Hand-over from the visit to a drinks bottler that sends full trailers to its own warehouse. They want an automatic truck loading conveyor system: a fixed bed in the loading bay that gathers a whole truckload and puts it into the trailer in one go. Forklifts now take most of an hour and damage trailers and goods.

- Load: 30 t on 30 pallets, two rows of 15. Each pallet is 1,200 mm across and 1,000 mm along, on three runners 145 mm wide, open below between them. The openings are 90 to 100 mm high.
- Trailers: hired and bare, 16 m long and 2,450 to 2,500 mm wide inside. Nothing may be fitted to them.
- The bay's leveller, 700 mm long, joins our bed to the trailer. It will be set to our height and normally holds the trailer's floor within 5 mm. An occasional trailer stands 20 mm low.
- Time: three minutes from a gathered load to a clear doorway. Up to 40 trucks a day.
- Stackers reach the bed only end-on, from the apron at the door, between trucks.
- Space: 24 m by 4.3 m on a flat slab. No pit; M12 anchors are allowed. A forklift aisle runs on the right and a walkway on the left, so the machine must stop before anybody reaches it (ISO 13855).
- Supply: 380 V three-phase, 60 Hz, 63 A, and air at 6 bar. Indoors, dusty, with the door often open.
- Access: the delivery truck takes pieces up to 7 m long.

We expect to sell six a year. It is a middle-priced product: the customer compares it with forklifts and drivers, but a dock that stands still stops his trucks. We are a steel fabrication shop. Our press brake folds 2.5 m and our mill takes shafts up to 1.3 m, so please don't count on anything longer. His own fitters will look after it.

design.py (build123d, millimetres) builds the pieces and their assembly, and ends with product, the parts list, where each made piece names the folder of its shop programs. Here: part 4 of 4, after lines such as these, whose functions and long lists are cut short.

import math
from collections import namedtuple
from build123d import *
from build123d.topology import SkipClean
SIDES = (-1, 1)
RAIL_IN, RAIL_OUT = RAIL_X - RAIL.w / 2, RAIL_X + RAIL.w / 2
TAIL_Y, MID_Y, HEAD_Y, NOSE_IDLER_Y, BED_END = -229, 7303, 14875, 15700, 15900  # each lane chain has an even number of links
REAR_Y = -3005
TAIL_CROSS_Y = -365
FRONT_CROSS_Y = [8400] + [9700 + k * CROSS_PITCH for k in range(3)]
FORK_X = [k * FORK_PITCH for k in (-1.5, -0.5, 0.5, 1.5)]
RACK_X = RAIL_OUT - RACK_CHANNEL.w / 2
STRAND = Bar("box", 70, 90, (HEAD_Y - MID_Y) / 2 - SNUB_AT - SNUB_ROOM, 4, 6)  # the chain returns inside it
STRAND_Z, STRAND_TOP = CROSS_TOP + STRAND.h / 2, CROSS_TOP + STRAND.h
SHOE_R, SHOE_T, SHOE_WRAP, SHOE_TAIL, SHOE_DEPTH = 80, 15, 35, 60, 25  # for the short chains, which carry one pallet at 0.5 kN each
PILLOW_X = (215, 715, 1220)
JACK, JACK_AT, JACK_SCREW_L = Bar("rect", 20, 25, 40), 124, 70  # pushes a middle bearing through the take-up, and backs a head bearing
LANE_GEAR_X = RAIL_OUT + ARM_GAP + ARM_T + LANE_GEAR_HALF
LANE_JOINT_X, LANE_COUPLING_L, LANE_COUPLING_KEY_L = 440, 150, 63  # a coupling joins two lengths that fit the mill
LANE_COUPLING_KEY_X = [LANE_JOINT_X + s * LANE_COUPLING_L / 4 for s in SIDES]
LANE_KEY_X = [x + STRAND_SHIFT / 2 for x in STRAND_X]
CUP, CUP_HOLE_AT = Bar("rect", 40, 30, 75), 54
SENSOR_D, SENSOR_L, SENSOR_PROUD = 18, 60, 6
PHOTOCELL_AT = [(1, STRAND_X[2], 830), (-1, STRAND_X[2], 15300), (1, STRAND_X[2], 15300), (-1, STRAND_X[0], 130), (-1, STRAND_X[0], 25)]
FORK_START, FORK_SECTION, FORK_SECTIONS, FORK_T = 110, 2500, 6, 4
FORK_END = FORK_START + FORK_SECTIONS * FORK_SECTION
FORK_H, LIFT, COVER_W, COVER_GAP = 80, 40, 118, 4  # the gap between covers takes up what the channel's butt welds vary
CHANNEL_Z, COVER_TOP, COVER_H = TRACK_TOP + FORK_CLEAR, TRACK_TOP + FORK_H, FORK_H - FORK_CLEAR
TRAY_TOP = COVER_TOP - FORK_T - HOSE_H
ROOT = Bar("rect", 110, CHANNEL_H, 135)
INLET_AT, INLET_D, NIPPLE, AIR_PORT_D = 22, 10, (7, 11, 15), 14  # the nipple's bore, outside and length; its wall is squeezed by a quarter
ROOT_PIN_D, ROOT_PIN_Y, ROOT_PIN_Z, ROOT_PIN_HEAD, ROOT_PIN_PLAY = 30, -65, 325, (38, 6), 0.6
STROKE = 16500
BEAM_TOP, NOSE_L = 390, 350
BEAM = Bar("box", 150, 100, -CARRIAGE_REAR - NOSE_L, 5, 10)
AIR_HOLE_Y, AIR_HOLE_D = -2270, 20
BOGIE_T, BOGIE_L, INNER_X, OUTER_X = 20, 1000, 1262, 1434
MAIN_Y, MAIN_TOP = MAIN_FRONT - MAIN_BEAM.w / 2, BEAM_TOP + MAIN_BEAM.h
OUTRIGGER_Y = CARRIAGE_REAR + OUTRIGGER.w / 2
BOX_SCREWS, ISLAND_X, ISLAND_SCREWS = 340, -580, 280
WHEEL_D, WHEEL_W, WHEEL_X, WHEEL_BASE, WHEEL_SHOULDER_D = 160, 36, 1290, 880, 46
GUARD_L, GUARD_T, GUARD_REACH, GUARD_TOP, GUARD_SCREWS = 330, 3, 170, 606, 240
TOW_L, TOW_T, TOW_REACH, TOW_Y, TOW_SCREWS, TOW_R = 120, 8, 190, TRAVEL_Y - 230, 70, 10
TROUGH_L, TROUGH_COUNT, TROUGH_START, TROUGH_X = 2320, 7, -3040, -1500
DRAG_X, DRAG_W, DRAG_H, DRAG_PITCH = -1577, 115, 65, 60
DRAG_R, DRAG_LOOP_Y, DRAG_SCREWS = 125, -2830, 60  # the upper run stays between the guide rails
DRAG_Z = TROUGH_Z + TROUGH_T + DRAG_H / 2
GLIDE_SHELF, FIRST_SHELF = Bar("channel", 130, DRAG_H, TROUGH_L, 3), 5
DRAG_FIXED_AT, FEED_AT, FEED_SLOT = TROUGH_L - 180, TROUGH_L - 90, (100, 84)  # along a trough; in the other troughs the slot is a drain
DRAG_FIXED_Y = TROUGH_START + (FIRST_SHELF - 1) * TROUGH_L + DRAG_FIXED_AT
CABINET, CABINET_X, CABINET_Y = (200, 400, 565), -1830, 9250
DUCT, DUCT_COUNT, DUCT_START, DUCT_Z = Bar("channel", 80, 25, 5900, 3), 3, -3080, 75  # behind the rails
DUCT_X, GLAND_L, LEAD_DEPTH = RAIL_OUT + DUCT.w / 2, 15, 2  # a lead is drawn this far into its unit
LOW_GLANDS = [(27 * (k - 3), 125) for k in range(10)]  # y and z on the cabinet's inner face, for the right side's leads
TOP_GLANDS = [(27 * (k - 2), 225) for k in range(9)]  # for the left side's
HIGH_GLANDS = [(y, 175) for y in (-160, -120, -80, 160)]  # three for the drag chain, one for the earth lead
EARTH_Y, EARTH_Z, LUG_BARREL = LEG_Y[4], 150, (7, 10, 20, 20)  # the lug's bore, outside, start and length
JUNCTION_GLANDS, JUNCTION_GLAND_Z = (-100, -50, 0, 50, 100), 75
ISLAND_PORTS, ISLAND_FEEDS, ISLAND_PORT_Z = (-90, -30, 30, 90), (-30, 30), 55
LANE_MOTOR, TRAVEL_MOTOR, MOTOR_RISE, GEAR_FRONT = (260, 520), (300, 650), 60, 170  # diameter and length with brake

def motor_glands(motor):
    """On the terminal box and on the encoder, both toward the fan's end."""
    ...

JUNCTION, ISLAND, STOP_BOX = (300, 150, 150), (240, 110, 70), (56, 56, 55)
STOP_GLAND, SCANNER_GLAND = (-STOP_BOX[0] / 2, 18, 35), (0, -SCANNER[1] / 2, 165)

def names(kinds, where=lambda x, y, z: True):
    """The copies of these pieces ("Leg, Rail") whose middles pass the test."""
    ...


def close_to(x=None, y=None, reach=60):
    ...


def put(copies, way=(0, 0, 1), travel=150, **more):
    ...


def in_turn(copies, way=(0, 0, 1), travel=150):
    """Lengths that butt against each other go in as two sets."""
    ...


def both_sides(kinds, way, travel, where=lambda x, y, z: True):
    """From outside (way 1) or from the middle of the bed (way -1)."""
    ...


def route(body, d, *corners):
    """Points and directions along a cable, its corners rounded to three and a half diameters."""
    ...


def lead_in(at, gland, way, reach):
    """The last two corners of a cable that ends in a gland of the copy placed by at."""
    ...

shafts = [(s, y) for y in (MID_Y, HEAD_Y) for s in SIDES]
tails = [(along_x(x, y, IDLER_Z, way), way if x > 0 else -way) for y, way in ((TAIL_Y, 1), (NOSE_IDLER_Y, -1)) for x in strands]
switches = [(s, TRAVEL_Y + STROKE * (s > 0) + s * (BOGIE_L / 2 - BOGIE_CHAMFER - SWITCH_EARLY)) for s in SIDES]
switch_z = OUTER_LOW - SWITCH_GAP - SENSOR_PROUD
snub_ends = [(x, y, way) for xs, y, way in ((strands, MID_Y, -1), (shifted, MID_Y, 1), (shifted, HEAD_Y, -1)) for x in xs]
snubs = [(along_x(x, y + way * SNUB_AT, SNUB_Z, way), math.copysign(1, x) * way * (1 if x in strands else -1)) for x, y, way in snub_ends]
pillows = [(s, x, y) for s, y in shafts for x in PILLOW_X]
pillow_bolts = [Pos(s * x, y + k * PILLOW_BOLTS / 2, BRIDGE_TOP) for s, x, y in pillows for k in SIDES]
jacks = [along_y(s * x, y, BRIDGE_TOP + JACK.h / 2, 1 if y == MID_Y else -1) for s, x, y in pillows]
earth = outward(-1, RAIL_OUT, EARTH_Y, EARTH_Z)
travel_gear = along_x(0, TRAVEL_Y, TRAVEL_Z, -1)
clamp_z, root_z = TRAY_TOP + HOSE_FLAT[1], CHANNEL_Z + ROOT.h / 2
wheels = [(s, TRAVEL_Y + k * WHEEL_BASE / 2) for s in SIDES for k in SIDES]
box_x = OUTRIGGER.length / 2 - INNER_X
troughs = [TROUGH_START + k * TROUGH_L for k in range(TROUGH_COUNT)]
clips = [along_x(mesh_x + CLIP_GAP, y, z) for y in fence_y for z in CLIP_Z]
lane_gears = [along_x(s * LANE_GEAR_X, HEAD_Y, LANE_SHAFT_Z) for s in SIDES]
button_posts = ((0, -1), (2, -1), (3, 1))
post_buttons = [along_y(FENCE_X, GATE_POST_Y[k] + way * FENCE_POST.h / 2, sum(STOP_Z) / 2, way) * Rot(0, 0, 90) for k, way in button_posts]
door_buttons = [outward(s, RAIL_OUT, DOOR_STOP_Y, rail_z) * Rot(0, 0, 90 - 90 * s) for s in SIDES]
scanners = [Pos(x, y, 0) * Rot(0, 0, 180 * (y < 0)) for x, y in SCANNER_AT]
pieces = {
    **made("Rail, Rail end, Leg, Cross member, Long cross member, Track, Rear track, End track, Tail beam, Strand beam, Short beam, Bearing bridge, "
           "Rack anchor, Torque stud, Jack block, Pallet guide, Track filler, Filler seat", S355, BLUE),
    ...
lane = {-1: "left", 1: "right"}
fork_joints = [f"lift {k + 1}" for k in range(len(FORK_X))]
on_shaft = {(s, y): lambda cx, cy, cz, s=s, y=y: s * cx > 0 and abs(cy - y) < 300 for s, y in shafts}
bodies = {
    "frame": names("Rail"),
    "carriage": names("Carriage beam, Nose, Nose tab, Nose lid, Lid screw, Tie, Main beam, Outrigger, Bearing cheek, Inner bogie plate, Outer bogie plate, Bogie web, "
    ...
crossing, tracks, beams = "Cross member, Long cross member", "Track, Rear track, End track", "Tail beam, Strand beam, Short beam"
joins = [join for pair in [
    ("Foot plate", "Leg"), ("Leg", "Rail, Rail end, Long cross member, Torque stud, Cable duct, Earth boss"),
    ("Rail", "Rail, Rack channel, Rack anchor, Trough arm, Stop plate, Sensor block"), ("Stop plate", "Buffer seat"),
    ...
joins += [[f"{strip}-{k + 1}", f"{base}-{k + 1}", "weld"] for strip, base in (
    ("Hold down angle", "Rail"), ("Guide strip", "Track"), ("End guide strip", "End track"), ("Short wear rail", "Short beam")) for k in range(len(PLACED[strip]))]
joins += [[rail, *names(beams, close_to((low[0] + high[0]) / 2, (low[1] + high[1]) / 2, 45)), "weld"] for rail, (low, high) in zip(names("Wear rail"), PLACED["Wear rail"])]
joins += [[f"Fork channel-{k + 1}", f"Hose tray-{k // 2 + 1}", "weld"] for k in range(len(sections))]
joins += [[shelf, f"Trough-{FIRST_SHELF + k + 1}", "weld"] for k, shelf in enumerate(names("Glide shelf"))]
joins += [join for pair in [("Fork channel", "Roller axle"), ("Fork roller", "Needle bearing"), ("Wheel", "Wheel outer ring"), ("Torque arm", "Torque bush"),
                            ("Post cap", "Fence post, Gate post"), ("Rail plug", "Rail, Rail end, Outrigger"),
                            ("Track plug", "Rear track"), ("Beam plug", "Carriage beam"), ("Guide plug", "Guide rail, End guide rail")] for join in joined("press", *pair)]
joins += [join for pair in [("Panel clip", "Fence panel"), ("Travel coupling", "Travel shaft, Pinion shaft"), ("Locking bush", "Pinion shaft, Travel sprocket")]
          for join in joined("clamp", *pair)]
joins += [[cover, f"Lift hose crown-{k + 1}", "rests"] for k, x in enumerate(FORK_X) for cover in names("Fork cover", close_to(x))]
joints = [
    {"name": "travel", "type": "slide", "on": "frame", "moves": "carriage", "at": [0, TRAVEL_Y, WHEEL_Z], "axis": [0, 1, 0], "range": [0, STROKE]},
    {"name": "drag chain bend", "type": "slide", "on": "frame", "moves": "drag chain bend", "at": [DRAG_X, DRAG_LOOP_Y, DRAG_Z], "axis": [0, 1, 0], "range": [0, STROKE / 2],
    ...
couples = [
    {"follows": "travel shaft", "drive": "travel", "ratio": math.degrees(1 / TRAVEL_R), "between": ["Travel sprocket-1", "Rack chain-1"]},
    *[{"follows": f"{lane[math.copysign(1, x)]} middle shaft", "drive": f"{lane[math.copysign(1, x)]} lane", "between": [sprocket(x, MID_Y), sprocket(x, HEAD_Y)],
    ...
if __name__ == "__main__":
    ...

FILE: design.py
    # Supply: the controller's cabinet feeds the terminal cabinet's sockets with
    #   380 V three-phase 60 Hz, 50 A in all, through three inverters with safe torque off; 24 V DC, 10 A, from its power supply; dry air at 6 bar.
    # Travel motor 11 kW, 22 A (33 A peak): 15 kW inverter with braking resistor, brake on its contactor; cable 4G6 with pairs for brake and thermistors, through the drag chain.
    # Lane motors 5.5 kW, 12 A (18 A peak) each: 7.5 kW inverters, brakes on their contactors; cables 4G2.5 with pairs for brake and thermistors.
    # Each inverter has its own breaker and reads its motor's thermistors.
    # Encoders: the lanes' go to their inverters by 4 x 2 x 0.25; the travel's goes to the junction box's fieldbus module.
    # Valve island with its four pressure sensors, 24 V 1 A: the same module, which the 24 V and fieldbus cable 4 x 1.5 + 4 x 0.34 reaches through the drag chain.
    # Air: filter regulator at 6 bar, 16 mm hose through the drag chain, valve island at 3 bar, and a 12 mm tube inside each carriage beam to its fork.
    # Earth: 16 mm2 from the terminal cabinet to a boss on the frame; the motors and the carriage have the earth cores of their cables.
    # Six stop buttons (three on the fence, one on each side at the door, one on the terminal cabinet) and three scanners, 24 V 0.3 A each, all with two channels:
    #   safety controller, by 5 x 0.5. They take the inverters' torque off and drop the brakes; the lift valves hold their state.
    # The bay's contacts (door open, trailer locked, leveller down) and the two go-ahead buttons on its wall come in at the cabinet's fourth socket; the carriage
    #   leaves home, or goes on toward the trailer after a stop, only when all three are made and both buttons have been pressed in turn within 10 s.
    #   Anyone crossing the door field after that cancels the go-ahead. Past an end switch it creeps on to the buffers.
    POWER, SIGNAL, AIR = "black rubber", "dark grey plastic", "black plastic"
    TRAVEL_LEAD, LANE_LEAD, BUS_LEAD, ENCODER_LEAD, SAFETY_LEAD, SENSOR_LEAD, AIR_HOSE, AIR_TUBE, EARTH_LEAD = (
        (16, POWER), (13, POWER), (9, SIGNAL), (7, SIGNAL), (6, SIGNAL), (5, SIGNAL), (16, AIR), (12, AIR), (7, "#7fb41e plastic"))
    gland_x, duct_end, conduit_y, over_duct = CABINET_X + CABINET[0] / 2 - LEAD_DEPTH, DUCT_START + DUCT_COUNT * DUCT.length, FRONT_CROSS_Y[1], 165
    junction, island = Pos(box_x, OUTRIGGER_Y, MAIN_TOP), Pos(ISLAND_X, MAIN_Y, MAIN_TOP)

    def cable(lead, body, corners):
        return {"d": lead[0], "finish": lead[1], "through": route(body, lead[0], *corners)}

    def in_duct(d, x, y):
        return x, y, DUCT_Z + DUCT.wall + d / 2 + 0.5

    def out_of_duct(d, x, y, way):
        return [in_duct(d, x, y - way * 250), (x, y, over_duct)]

    # The last stretch of a run that comes along a duct at x, toward the door (way 1) or away from it
    def to_lane_motor(k, d, x, way):
        """k: 0 for its terminal box, 1 for its encoder. The cable passes below the gearmotor and comes up behind it."""
        rise, end = lead_in(lane_gears[x > 0], motor_glands(LANE_MOTOR)[k], (1, 0, 0), (450, 50)[k])
        below = math.copysign(LANE_GEAR_X + (20, -20)[k], x)
        return [in_duct(d, x, duct_end + 2 * d), (x, HEAD_Y - 120, 20), (below, HEAD_Y + 100, d), (below, rise.Y, d), rise, end]

    def to_photocell(k, d, x, way):
        """A rear one's lead crosses behind the tail's cross member and lies on the floor beside its strand."""
        (s, strand, y), level = PHOTOCELL_AT[k], LOW_GLANDS[0][1]
        under, leave = s * (strand + STRAND.w / 2 + CUP_HOLE_AT), duct_end if way > 0 else TAIL_CROSS_Y + 185 + 2 * d * k
        ahead = [(x, y, level), (under, y, level)]
        behind = [(s * RACK_X, leave, level), (s * RACK_X, leave, d), (under - s * 3 * d * (k % 2), leave, d), (under, y, d)]
        return [in_duct(d, x, leave - way * 250), (x, leave, level), *(ahead if way > 0 else behind), (under, y, STRAND_TOP - SENSOR_L + LEAD_DEPTH)]

    def to_end_switch(k, d, x, way):
        s, y = switches[k]
        return [in_duct(d, x, y - way * 250), *[(s * (RAIL_OUT + CUP_HOLE_AT), y, z) for z in (over_duct, switch_z - SENSOR_L + LEAD_DEPTH)]]

    def to_stop_button(k, d, x, way):
        """Behind the duct's end, the rear one's lead lies on the floor inside the fence."""
        _, end = lead_in(post_buttons[k], STOP_GLAND, (-1, 0, 0), 0)
        behind = [in_duct(d, x, DUCT_START - 2 * d), (x, DUCT_START - 150, d), (x, end.Y + 250, d), (x, end.Y, over_duct)]
        return [*(out_of_duct(d, x, end.Y, way) if way > 0 else behind), (end.X, end.Y, over_duct), end]

    def to_door_button(k, d, x, way):
        """Between the legs and the torque arm, below the head shaft."""
        (before, end), level = lead_in(door_buttons[k], STOP_GLAND, (-1, 0, 0), 60), LOW_GLANDS[0][1]
        return [in_duct(d, x, duct_end - 250), (x, duct_end, level), (x, before.Y - 200, level), before, end]

    def to_scanner(k, d, x, way):
        before, end = lead_in(scanners[k], SCANNER_GLAND, (0, -1, 0), 60)
        beside, leave = math.copysign(DUCT_X + DUCT.w, x), max(before.Y, DUCT_START)
        return [*out_of_duct(d, x, leave, way), (beside, leave, over_duct), (beside, leave, d), (before.X, before.Y, d), before, end]

    # lead, place across the duct, way along it, last stretch, and which unit it reaches
    left_runs = [(SAFETY_LEAD, 25, -1, to_scanner, 2), (SENSOR_LEAD, 10, -1, to_end_switch, 0), (SENSOR_LEAD, -12, -1, to_photocell, 3), (SENSOR_LEAD, -20, -1, to_photocell, 4),
                 (SAFETY_LEAD, -28, 1, to_door_button, 0), (SENSOR_LEAD, -12, 1, to_photocell, 1), (SAFETY_LEAD, 6, 1, to_scanner, 1),
                 (ENCODER_LEAD, 15, 1, to_lane_motor, 1), (LANE_LEAD, 28, 1, to_lane_motor, 0)]
    # the same, after its place (y, z) in the hollow cross member that takes it across the bed
    right_runs = [((-11, 111), LANE_LEAD, 28, 1, to_lane_motor, 0), ((0, 111), ENCODER_LEAD, 15, 1, to_lane_motor, 1), ((7, 111), SENSOR_LEAD, -12, 1, to_photocell, 2),
                  ((14, 111), SENSOR_LEAD, -20, 1, to_end_switch, 1), ((-14, 126), SENSOR_LEAD, -20, -1, to_photocell, 0), ((-7, 126), SAFETY_LEAD, 0, -1, to_stop_button, 0),
                  ((0, 126), SAFETY_LEAD, 8, 1, to_stop_button, 1), ((7, 126), SAFETY_LEAD, 1, 1, to_stop_button, 2), ((14, 126), SAFETY_LEAD, -6, 1, to_scanner, 0),
                  ((14, 118), SAFETY_LEAD, -28, 1, to_door_button, 1)]

    def left_run(gland, lead, across, way, last, k):
        x, y, z = -DUCT_X - across, CABINET_Y + gland[0], gland[1]
        return cable(lead, "frame", [(gland_x, y, z), (x, y, z), in_duct(lead[0], x, y + way * 250), *last(k, lead[0], x, way)])

    def right_run(gland, conduit, lead, across, way, last, k):
        x, y, z, (shift, level) = DUCT_X + across, CABINET_Y + gland[0], gland[1], conduit
        turn = gland_x + 60 + (LOW_GLANDS[-1][0] - gland[0]) * 2 / 3
        return cable(lead, "frame", [(gland_x, y, z), (turn, y, z), (turn, conduit_y + shift, level), (x, conduit_y + shift, level),
                                     in_duct(lead[0], x, conduit_y + way * 150), *last(k, lead[0], x, way)])

    def through_drag_chain(k, lead, before, end):
        """Under the trough, up through its floor behind the chain's fixed end, and from the moving end over the bogie."""
        (y, z), x, top, d = HIGH_GLANDS[k], DRAG_X + 28 * (k - 1), DRAG_Z + 2 * DRAG_R, lead[0]
        feed, turn, high = troughs[FIRST_SHELF - 1] + FEED_AT + 20, TOW_Y + 260 - 20 * k, GUARD_TOP + 50
        run = cable(lead, "frame", [(gland_x, CABINET_Y + y, z), (x, CABINET_Y + y, z), (x, feed, z), (x, feed, DRAG_Z), (x, DRAG_FIXED_Y, DRAG_Z)])
        run["through"] += [["drag chain bend", [x, DRAG_LOOP_Y, DRAG_Z], [0, -1, 0]], ["drag chain bend", [x, DRAG_LOOP_Y - DRAG_R, DRAG_Z + DRAG_R], [0, 0, 1]],
                           ["drag chain bend", [x, DRAG_LOOP_Y, top], [0, 1, 0]]]
        run["through"] += route("carriage", d, (x, TOW_Y - DRAG_PITCH, top), (x, TOW_Y + TOW_L / 2 + 20, top), (x, turn, high), (before.X, turn, high), before, end)
        return run

    def at_junction(k, reach):
        return lead_in(junction, (JUNCTION_GLANDS[k], JUNCTION[1] / 2, JUNCTION_GLAND_Z), (0, 1, 0), reach)

    def at_island(k):
        return lead_in(island, (-ISLAND[0] / 2, ISLAND_FEEDS[k], ISLAND_PORT_Z), (-1, 0, 0), 120)

    def to_travel_motor(k, lead):
        before, start = at_junction(4 - k, 80 + 25 * k)
        behind, end = lead_in(travel_gear, motor_glands(TRAVEL_MOTOR)[k], (1, 0, 0), 80)
        beside = -TRAVEL_MOTOR[0] + 40 * k
        return cable(lead, "carriage", [start, before, (beside, before.Y, before.Z), (beside, behind.Y, behind.Z), behind, end])

    def to_island():
        (before, start), (_, end) = at_junction(2, 200), at_island(0)
        return cable(ENCODER_LEAD, "carriage", [start, before, (before.X, end.Y, end.Z), end])

    def to_fork(k):
        """Down through the grommet in its carriage beam, and along inside it."""
        x, inside = FORK_X[k], BEAM_TOP - BEAM.h + BEAM.wall + 10
        turn, start = lead_in(island, (ISLAND_PORTS[k], -ISLAND[1] / 2, ISLAND_PORT_Z), (0, -1, 0), (65, 76, 62, 48)[k])
        return cable(AIR_TUBE, "carriage", [start, turn, (x, turn.Y, turn.Z), (x, AIR_HOLE_Y, BEAM_TOP + 40), (x, AIR_HOLE_Y, inside), (x, 20 - NOSE_L, inside),
                                            (x, 120 - NOSE_L, root_z), (x, FORK_START - ROOT.length, root_z)])

    def to_earth():
        (y, z), end = HIGH_GLANDS[3], (earth * Pos(LUG_BARREL[2] + LEAD_DEPTH, 0, JACK.w + LUG_BARREL[1] / 2 + 0.5)).position
        return cable(EARTH_LEAD, "frame", [(gland_x, CABINET_Y + y, z), (end.X, CABINET_Y + y, z), (end.X, end.Y - 100, end.Z), end])

    cables = [
        through_drag_chain(0, AIR_HOSE, *at_island(1)), through_drag_chain(1, BUS_LEAD, *at_junction(1, 150)), through_drag_chain(2, TRAVEL_LEAD, *at_junction(0, 150)),
        to_travel_motor(0, TRAVEL_LEAD), to_travel_motor(1, ENCODER_LEAD), to_island(), *[to_fork(k) for k in range(len(FORK_X))], to_earth(),
        *[left_run(gland, *run) for gland, run in zip(TOP_GLANDS, left_runs)],
        *[right_run(gland, *run) for gland, run in zip(LOW_GLANDS, right_runs)],
    ]

    FORE, AFT, RIGHT, LEFT, BELOW = (0, 1, 0), (0, -1, 0), (1, 0, 0), (-1, 0, 0), (0, 0, -1)

    def group(name, steps, way=(0, 0, 1), travel=300):
        return [{"group": name, "steps": steps}, put([f"@{name}"], way, travel)]

    def inner_shaft(s):
        """The coupling goes onto the head shaft, and the inner shaft into the coupling."""
        inner, outer = (names("Coupling key", close_to(s * x, reach=5)) for x in LANE_COUPLING_KEY_X)
        here, inside = close_to(s * LANE_JOINT_X, HEAD_Y), (-s, 0, 0)
        return [put(outer, travel=20), put(names("Lane coupling", here), inside, 120),
                *group(f"{lane[s]} inner shaft", [{"put": names("Inner shaft", on_shaft[s, HEAD_Y])}, put(inner, travel=20)], inside, 120), put(names("Hub screw", here), travel=30)]

    def lane_shaft(s, y):
        """Sprockets and bearings go on from the middle outward, since no bearing passes over a key."""
        def at(kinds, x):
            return names(kinds, close_to(s * x, y, 45))

        steps = [{"put": names("Middle shaft, Head shaft", on_shaft[s, y])}]
        for k, way in ((1, 1), (0, -1), (2, 1)):
            hub = [put(at("Lane key", LANE_KEY_X[k]), travel=20), put(at("Double sprocket", LANE_KEY_X[k]), (s * way, 0, 0), 1300), put(at("Hub screw", LANE_KEY_X[k]), travel=30)]
            bearing = [put(at("Pillow block, Pillow insert", PILLOW_X[k]), (s * way, 0, 0), 1200), put(at("Collar screw", PILLOW_X[k]), travel=15)]
            if way < 0 and y == HEAD_Y:
                steps += inner_shaft(s)
            steps += hub + bearing if way > 0 else bearing + hub
        return group(f"{lane[s]} shaft at {y}", steps)

    def gear_unit(name, kinds, where, way, press):
        arm = [{"put": names("Torque arm", where)}, put(names("Torque bush", where), press, 50)]
        return {"group": name, "steps": [{"put": names(kinds, where)}, *group(f"{name} arm", arm, way, 40), put(names("Flange bolt", where), way, 50)]}

    def snub(k):
        """Comes down where the shaft will lie, and slides under the wear rail's end."""
        (x, y, way), (at, out), n, name = snub_ends[k], snubs[k], len(tails) + k + 1, f"snub {k + 1}"
        side = (way * out, 0, 0)
        steps = [{"put": [f"Tapped snub plate-{k + 1}"]}, put([f"Snub axle-{k + 1}"], side, 20), put([f"Idler-{n}", f"Idler sleeve-{n}"], side, 90), put([f"Snub plate-{k + 1}"], side, 20)]
        return [{"group": name, "steps": steps}, {"put": [f"@{name}"], "path": [[0, -way * 90, 0], [0, 0, 250]]},
                put([f"Snub bolt-{2 * k + 1}", f"Snub bolt-{2 * k + 2}"], side, 95)]

    def jack(k):
        name, way = f"jack {k + 1}", 1 if pillows[k][2] == MID_Y else -1
        return [{"group": name, "steps": [{"put": [f"Jack screw-{k + 1}"]}, put([f"Jack nut-{k + 1}"], (0, -way, 0), 35)]},
                {"put": [f"@{name}"], "path": [[0, way * 25, 0], [0, 0, 200]]}]

    def tail_housing(k):
        at, out = tails[k]
        here = lambda x, y, z: abs(x - at.position.X) < 63 and abs(y - at.position.Y) < 200 and x * at.position.X > 0
        outside, behind = (math.copysign(1, at.position.X), 0, 0), AFT if k < 6 else FORE
        steps = [{"put": names("Tapped tail plate", here)}, put(names("Tail axle", here), outside, 30), put(names("Idler, Idler sleeve", here), outside, 100),
                 put(names("Tail spacer", here), outside, 20), put(names("Tail plate", here), outside, 30), put(names("Spacer screw", here), outside, 120),
                 put(names("Draw screw", here), behind, 120)]
        return group(f"tail housing {k + 1}", steps, travel=150) + [put(names("Tail bolt", here), outside, 115)]

    def fork(k):
        here = close_to(FORK_X[k], reach=80)
        steps = [{"put": names("Fork channel", here)[:1]}, *[put([copy], FORE, 50) for copy in names("Fork channel", here)[1:]],
                 *[put([copy], travel=50) for copy in names("Hose tray", here)], put(names("Fork root", here), AFT, 50), put(names("Fork tip", here), FORE, 50),
                 put(names("Root lug", here))]
        for n, roller in enumerate(names("Fork roller", here)):
            number = int(roller.rpartition("-")[2])
            steps.append({"group": f"roller {number}", "steps": [{"put": [roller]}, put([f"Needle bearing-{2 * number - 1}"], LEFT, 20), put([f"Needle bearing-{2 * number}"], RIGHT, 20)]})
            steps.append(put([f"@roller {number}"], BELOW, 50))
        steps += [put(names("Roller axle", here), RIGHT, 135), put(names("Axle circlip", here)[::2], LEFT, 20), put(names("Axle circlip", here)[1::2], RIGHT, 20),
                  put(names("Air fitting", here), AFT, 20), put(names("Lift hose, Lift hose crown", here), travel=50),
                  put(names("Hose clamp", here), travel=80), put(names("Clamp screw", here), travel=40),
                  put(names("Fork cover", here), travel=80), put(names("Guide bush", here)[::2], LEFT, 20), put(names("Guide bush", here)[1::2], RIGHT, 20),
                  put(names("Guide pin", here), RIGHT, 145), put(names("Guide nut", here), LEFT, 20)]
        return group(f"fork {k + 1}", steps)

    def wheel(k):
        s, y = wheels[k]
        here, out, back = close_to(s * WHEEL_X, y, 90), (s, 0, 0), (-s, 0, 0)
        rings = [[f"Wheel outer ring-{2 * k + n}", f"Wheel inner ring-{2 * k + n}"] for n in (1, 2)]
        steps = [{"put": names("Wheel", here)}, put(rings[0], back, 25), put(names("Bearing spacer", here), out, 30), put(rings[1], out, 25),
                 put(names("Wheel axle", here), out, 80), put(names("Wheel spacer", here), back, 40)]
        return group(f"wheel {k + 1}", steps, out, 60)

    def trough(k):
        here = close_to(y=troughs[k] + TROUGH_L / 2, reach=TROUGH_L / 2)
        steps = [{"put": names("Trough", here)}, put(names("Guide post, Glide shelf", here), travel=100), put(names("Guide rail, End guide rail", here), travel=50)]
        return group(f"trough {k + 1}", steps, LEFT, 250)

    low, inboard = (lambda x, y, z: z < 330), (lambda x, y, z: abs(x) < RAIL_IN)
    on_bogie = lambda x, y, z: y < -1000 and abs(x) < RAIL_IN
    middle, cheeks = (lambda x, y, z: y < 0 and abs(x) < 200), (lambda x, y, z: y < 0 and 300 < abs(x) < 600)
    plates = lambda x, y, z: y < 0 and abs(x) > 1000
    carriage_steps = [
        {"put": names("Main beam")}, put(names("Carriage beam"), BELOW), put(names("Tie")), put(names("Nose"), FORE), put(names("Nose tab"), FORE),
        put(names("Outrigger")), put(names("Bearing cheek")), *both_sides("Inner bogie plate", 1, 50), *both_sides("Bogie web", 1, 50), put(names("Guide bar"), BELOW),
        put(names("Bumper")), put(names("Torque block"), LEFT, 50), put(names("Beam plug"), AFT, 30), *both_sides("Rail plug", -1, 30, inboard), put(names("Grommet"), travel=20),
        put(names("Cam follower", inboard), BELOW, 50), put(names("Follower nut", inboard), travel=30),
        *[step for k in range(len(wheels)) for step in wheel(k)], *both_sides("Axle washer", -1, 20, on_bogie), *both_sides("Axle bolt", -1, 35, on_bogie)]
    travel_steps = [
        {"put": names("Travel shaft")}, put(names("Gear key"), travel=20),
        gear_unit("travel gearmotor", "Travel gearmotor, Travel output", middle, RIGHT, LEFT), put(["@travel gearmotor"], RIGHT, 800),
        put(names("Collar screw", middle), FORE, 25),
        *both_sides("Flange bearing, Flange insert", 1, 250, cheeks),
        *both_sides("Travel coupling", 1, 60), *both_sides("Pinion shaft", 1, 70),
        *both_sides("Flange bearing, Flange insert", 1, 250, plates),
        put(names("Collar screw", lambda x, y, z: y < 0 and abs(x) > 300), travel=15),
        *both_sides("Travel sprocket", 1, 110), *both_sides("Locking bush", 1, 70)]
    order = [
        {"put": names("Foot plate, Floor cleat, Fence foot")}, put(names("Leg, Fence post, Gate post")),
        put(names(crossing), travel=550), put(names("Bearing bridge")), put(names("Jack block")), *both_sides("Torque stud", 1, 50),
        *in_turn(names("Cable duct"), travel=50), put(names("Earth boss"), LEFT, 50),
        *in_turn(names("Track")), put(names("Rear track, End track")), *in_turn(names("Guide strip")), put(names("End guide strip")), put(names("Filler seat")),
        put(names("Tail beam, Short beam") + names("Strand beam")[6:12]), put(names("Strand beam")[:6] + names("Strand beam")[12:]), *both_sides("Beam sleeve", 1, 75),
        {"put": names("Return shoe"), "path": [[0, -SHOE_TAIL - 5, 0], [0, 0, 250]]},
        *in_turn(names("Wear rail")), put(names("Short wear rail")),
        *in_turn(names("Rail")), put(names("Rail end, Rack anchor")), *in_turn(names("Rack channel")), *in_turn(names("Hold down angle")), put(names("End hold down angle")),
        put(names("Trough arm"), LEFT, 50), *both_sides("Sensor block", 1, 50), put(names("Stop plate, Pallet guide"), travel=400), put(names("Buffer seat")),
        put(names("Post cap, Photocell, End switch"), travel=70), put(names("Buffer")[:2], FORE, 30), put(names("Buffer")[2:], AFT, 30),
        put(names("Rail plug, Track plug", lambda x, y, z: y < REAR_Y), AFT, 30), put(names("Rail plug", lambda x, y, z: y > 0), FORE, 30),
        *[step for k in range(len(snubs)) for step in snub(k)],
        *[step for s, y in shafts for step in lane_shaft(s, y)],
        put(names("Bearing washer")[:len(pillow_bolts)], travel=30), put(names("Bearing bolt"), travel=80),
        put(names("Bearing washer")[len(pillow_bolts):], BELOW, 30), put(names("Bearing nut"), BELOW, 25),
        *[step for k in range(len(jacks)) for step in jack(k)],
        put(names("Track filler"), travel=50), put(names("Filler screw"), travel=30),
        put(names("Drive key"), travel=20),

        *[step for s in SIDES for step in (gear_unit(f"{lane[s]} gearmotor", "Lane gearmotor, Lane output", lambda x, y, z: s * x > 0 and y > 0, (-s, 0, 0), RIGHT),
                                           put([f"@{lane[s]} gearmotor"], (s, 0, 0), 320),
                                           put(names("Collar screw", lambda x, y, z: s * x > RAIL_OUT), (0, -s, 0), 25))],
        *both_sides("Torque washer", 1, 20, low), *both_sides("Torque bolt", 1, 95, low),
        *[step for k in range(len(tails)) for step in tail_housing(k)],
        *[step for k in range(len(FORK_X)) for step in fork(k)],
        put(names("Rack chain")), *[put(names("Rack nut")[n + k:n + 4:2], way, 40 if k else 90) for n in (0, 4) for k, way in enumerate((AFT, FORE))],
        *group("carriage", carriage_steps), *both_sides("Root pin", 1, 160),
        *both_sides("Axle washer", -1, 20, close_to(y=ROOT_PIN_Y)), *both_sides("Axle bolt", -1, 35, close_to(y=ROOT_PIN_Y)),
        *group("travel drive", travel_steps), put(names("Torque washer", middle), LEFT, 20), put(names("Torque bolt", middle), LEFT, 95),
        *[{"put": names("Flange bolt", lambda x, y, z: where(x, y, z) and s * x > 0), "path": [[s * way * 80, 0, 0], [0, 0, 400]]}
          for where, way in ((cheeks, 1), (plates, -1)) for s in SIDES],
        *[step for s in SIDES for step in group(f"{lane[s]} outer plate", [
            {"put": names("Outer bogie plate", close_to(s * OUTER_X))}, put(names("Cam follower", close_to(s * OUTER_X)), (-s, 0, 0), 50),
            put(names("Follower nut", close_to(s * OUTER_X)), (s, 0, 0), 30)], (s, 0, 0), 40)],
        *both_sides("Axle washer", 1, 20, lambda x, y, z: abs(x) > OUTER_X), *both_sides("Axle bolt", 1, 35, lambda x, y, z: abs(x) > OUTER_X),
        *both_sides("Web bolt", 1, 50),
        put(names("Sprocket guard, Tow bracket, Junction box, Valve island, Nose lid")), *both_sides("Bracket bolt", 1, 30), put(names("Lid screw"), travel=20),
        {"put": names("Rear chain, Front chain, Short chain"), "in_place": "threaded"},
        *[step for k in range(TROUGH_COUNT) for step in trough(k)], put(names("Guide plug")[:2], AFT, 30), put(names("Guide plug")[2:], FORE, 30),
        put(names("Terminal cabinet"), LEFT, 100), put(names("Safety scanner")),
        put(names("Earth lug"), LEFT, 20), put(names("Earth bolt"), LEFT, 30),
        {"put": names("Drag chain, Drag chain loop, Drag chain end"), "in_place": "threaded"},  # it is unrolled into the trough
        put(names("Mounting screw, Drag chain screw"), travel=28), put(names("Drag chain nut"), BELOW, 20),
        put(names("Fence panel"), RIGHT, 100), put(names("Panel clip"), RIGHT, 30), put(names("Tapping screw")[:len(clips)], RIGHT, 25),
        *[step for k, (post, way) in enumerate(button_posts)
          for step in (put([f"Stop button-{k + 1}"], (0, way, 0), 30), put(names("Tapping screw")[len(clips) + 2 * k:][:2], (0, way, 0), 25))],
        *both_sides("Stop button", 1, 30, low), *both_sides("Button screw", 1, 20),
    ]

    def travel_to(y):
        return {"travel": y, "drag chain bend": y / 2, **{f"wheel {k + 1}": round(math.degrees(2 * y / WHEEL_D)) for k in range(len(wheels))}}

    product = {
        "name": "Automatic truck loading dock",
        "yearly": 6,
        "pieces": pieces,
        "bodies": bodies,
        "joins": joins,
        "joints": joints,
        "couples": couples,
        "stops": [{"joint": "travel", "at": 0, "between": ["Bumper-1", "Buffer-1"]}, {"joint": "travel", "at": STROKE, "between": ["Bumper-3", "Buffer-3"]},
                  *[{"joint": name, "at": at, "between": [names("Fork cover", close_to(x))[0], names("Guide bush", close_to(x))[0]]}
                    for name, x in zip(fork_joints, FORK_X) for at in (0, LIFT)]],
        "drives": [
            {"joint": "travel", "by": ["Travel gearmotor-1", "Travel output-1"], "rated": 40000, "peak": 60000, "speed": 250, "brake": True},
            # 5.5 kW at 1750 rpm is 30 N m; through 85:1 at 94%, 2400 N m at 123 deg/s, which is 34 kN at 0.15 m/s of chain
            *[{"joint": f"{lane[s]} lane", "by": [f"Lane gearmotor-{k + 1}", f"Lane output-{k + 1}"], "rated": 2350, "peak": 3500, "speed": 120, "brake": True} for k, s in enumerate(SIDES)],
            # at the top of its stroke the hose bears on 31 mm x 15 m: 93 kN at 2 bar, 140 kN at the regulator's 3 bar
            *[{"joint": name, "by": [f"Lift hose-{k + 1}", f"Lift hose crown-{k + 1}"], "rated": 93000, "peak": 140000, "speed": 6} for k, name in enumerate(fork_joints)],
        ],
        "tools": [{"on": names("Fork cover", close_to(x))[2], "at": [x, (FORK_START + FORK_END) / 2, COVER_TOP], "payload_kg": 7500} for x in FORK_X],
        "carries": [{"on": names("Fork cover"), "newtons": 294000}],  # a truckload of 30 t
        "cables": cables,
        "order": order,
        "show": [{"move": {"left lane": -720, "right lane": -720}, "seconds": 1, "steady": True},
                 {"move": {name: LIFT for name in fork_joints}, "seconds": 0.5},
                 {"move": travel_to(STROKE), "seconds": 2.5},
                 {"move": {name: 0 for name in fork_joints}, "seconds": 0.5},
                 {"move": travel_to(0), "seconds": 2}],
        "stands": False,
        "part_of": "warehouse loading bay",
        # M12 resin anchors hold the feet and cleats to the slab; only their holes are drawn
        "mounted": names("Foot plate, Floor cleat, Fence foot, Terminal cabinet, Safety scanner"),
        "spec": {"grams": 10000000,
                 "volts": 380, "watts": 22000,
                 "flows": [{"of": "air", "bar": 3, "in": [x, FORK_START - ROOT.length + 30, root_z], "out": [x, FORK_START - INLET_AT, TRAY_TOP - NIPPLE[2] - 5], "bore": 6}
                           for x in FORK_X]},
    }
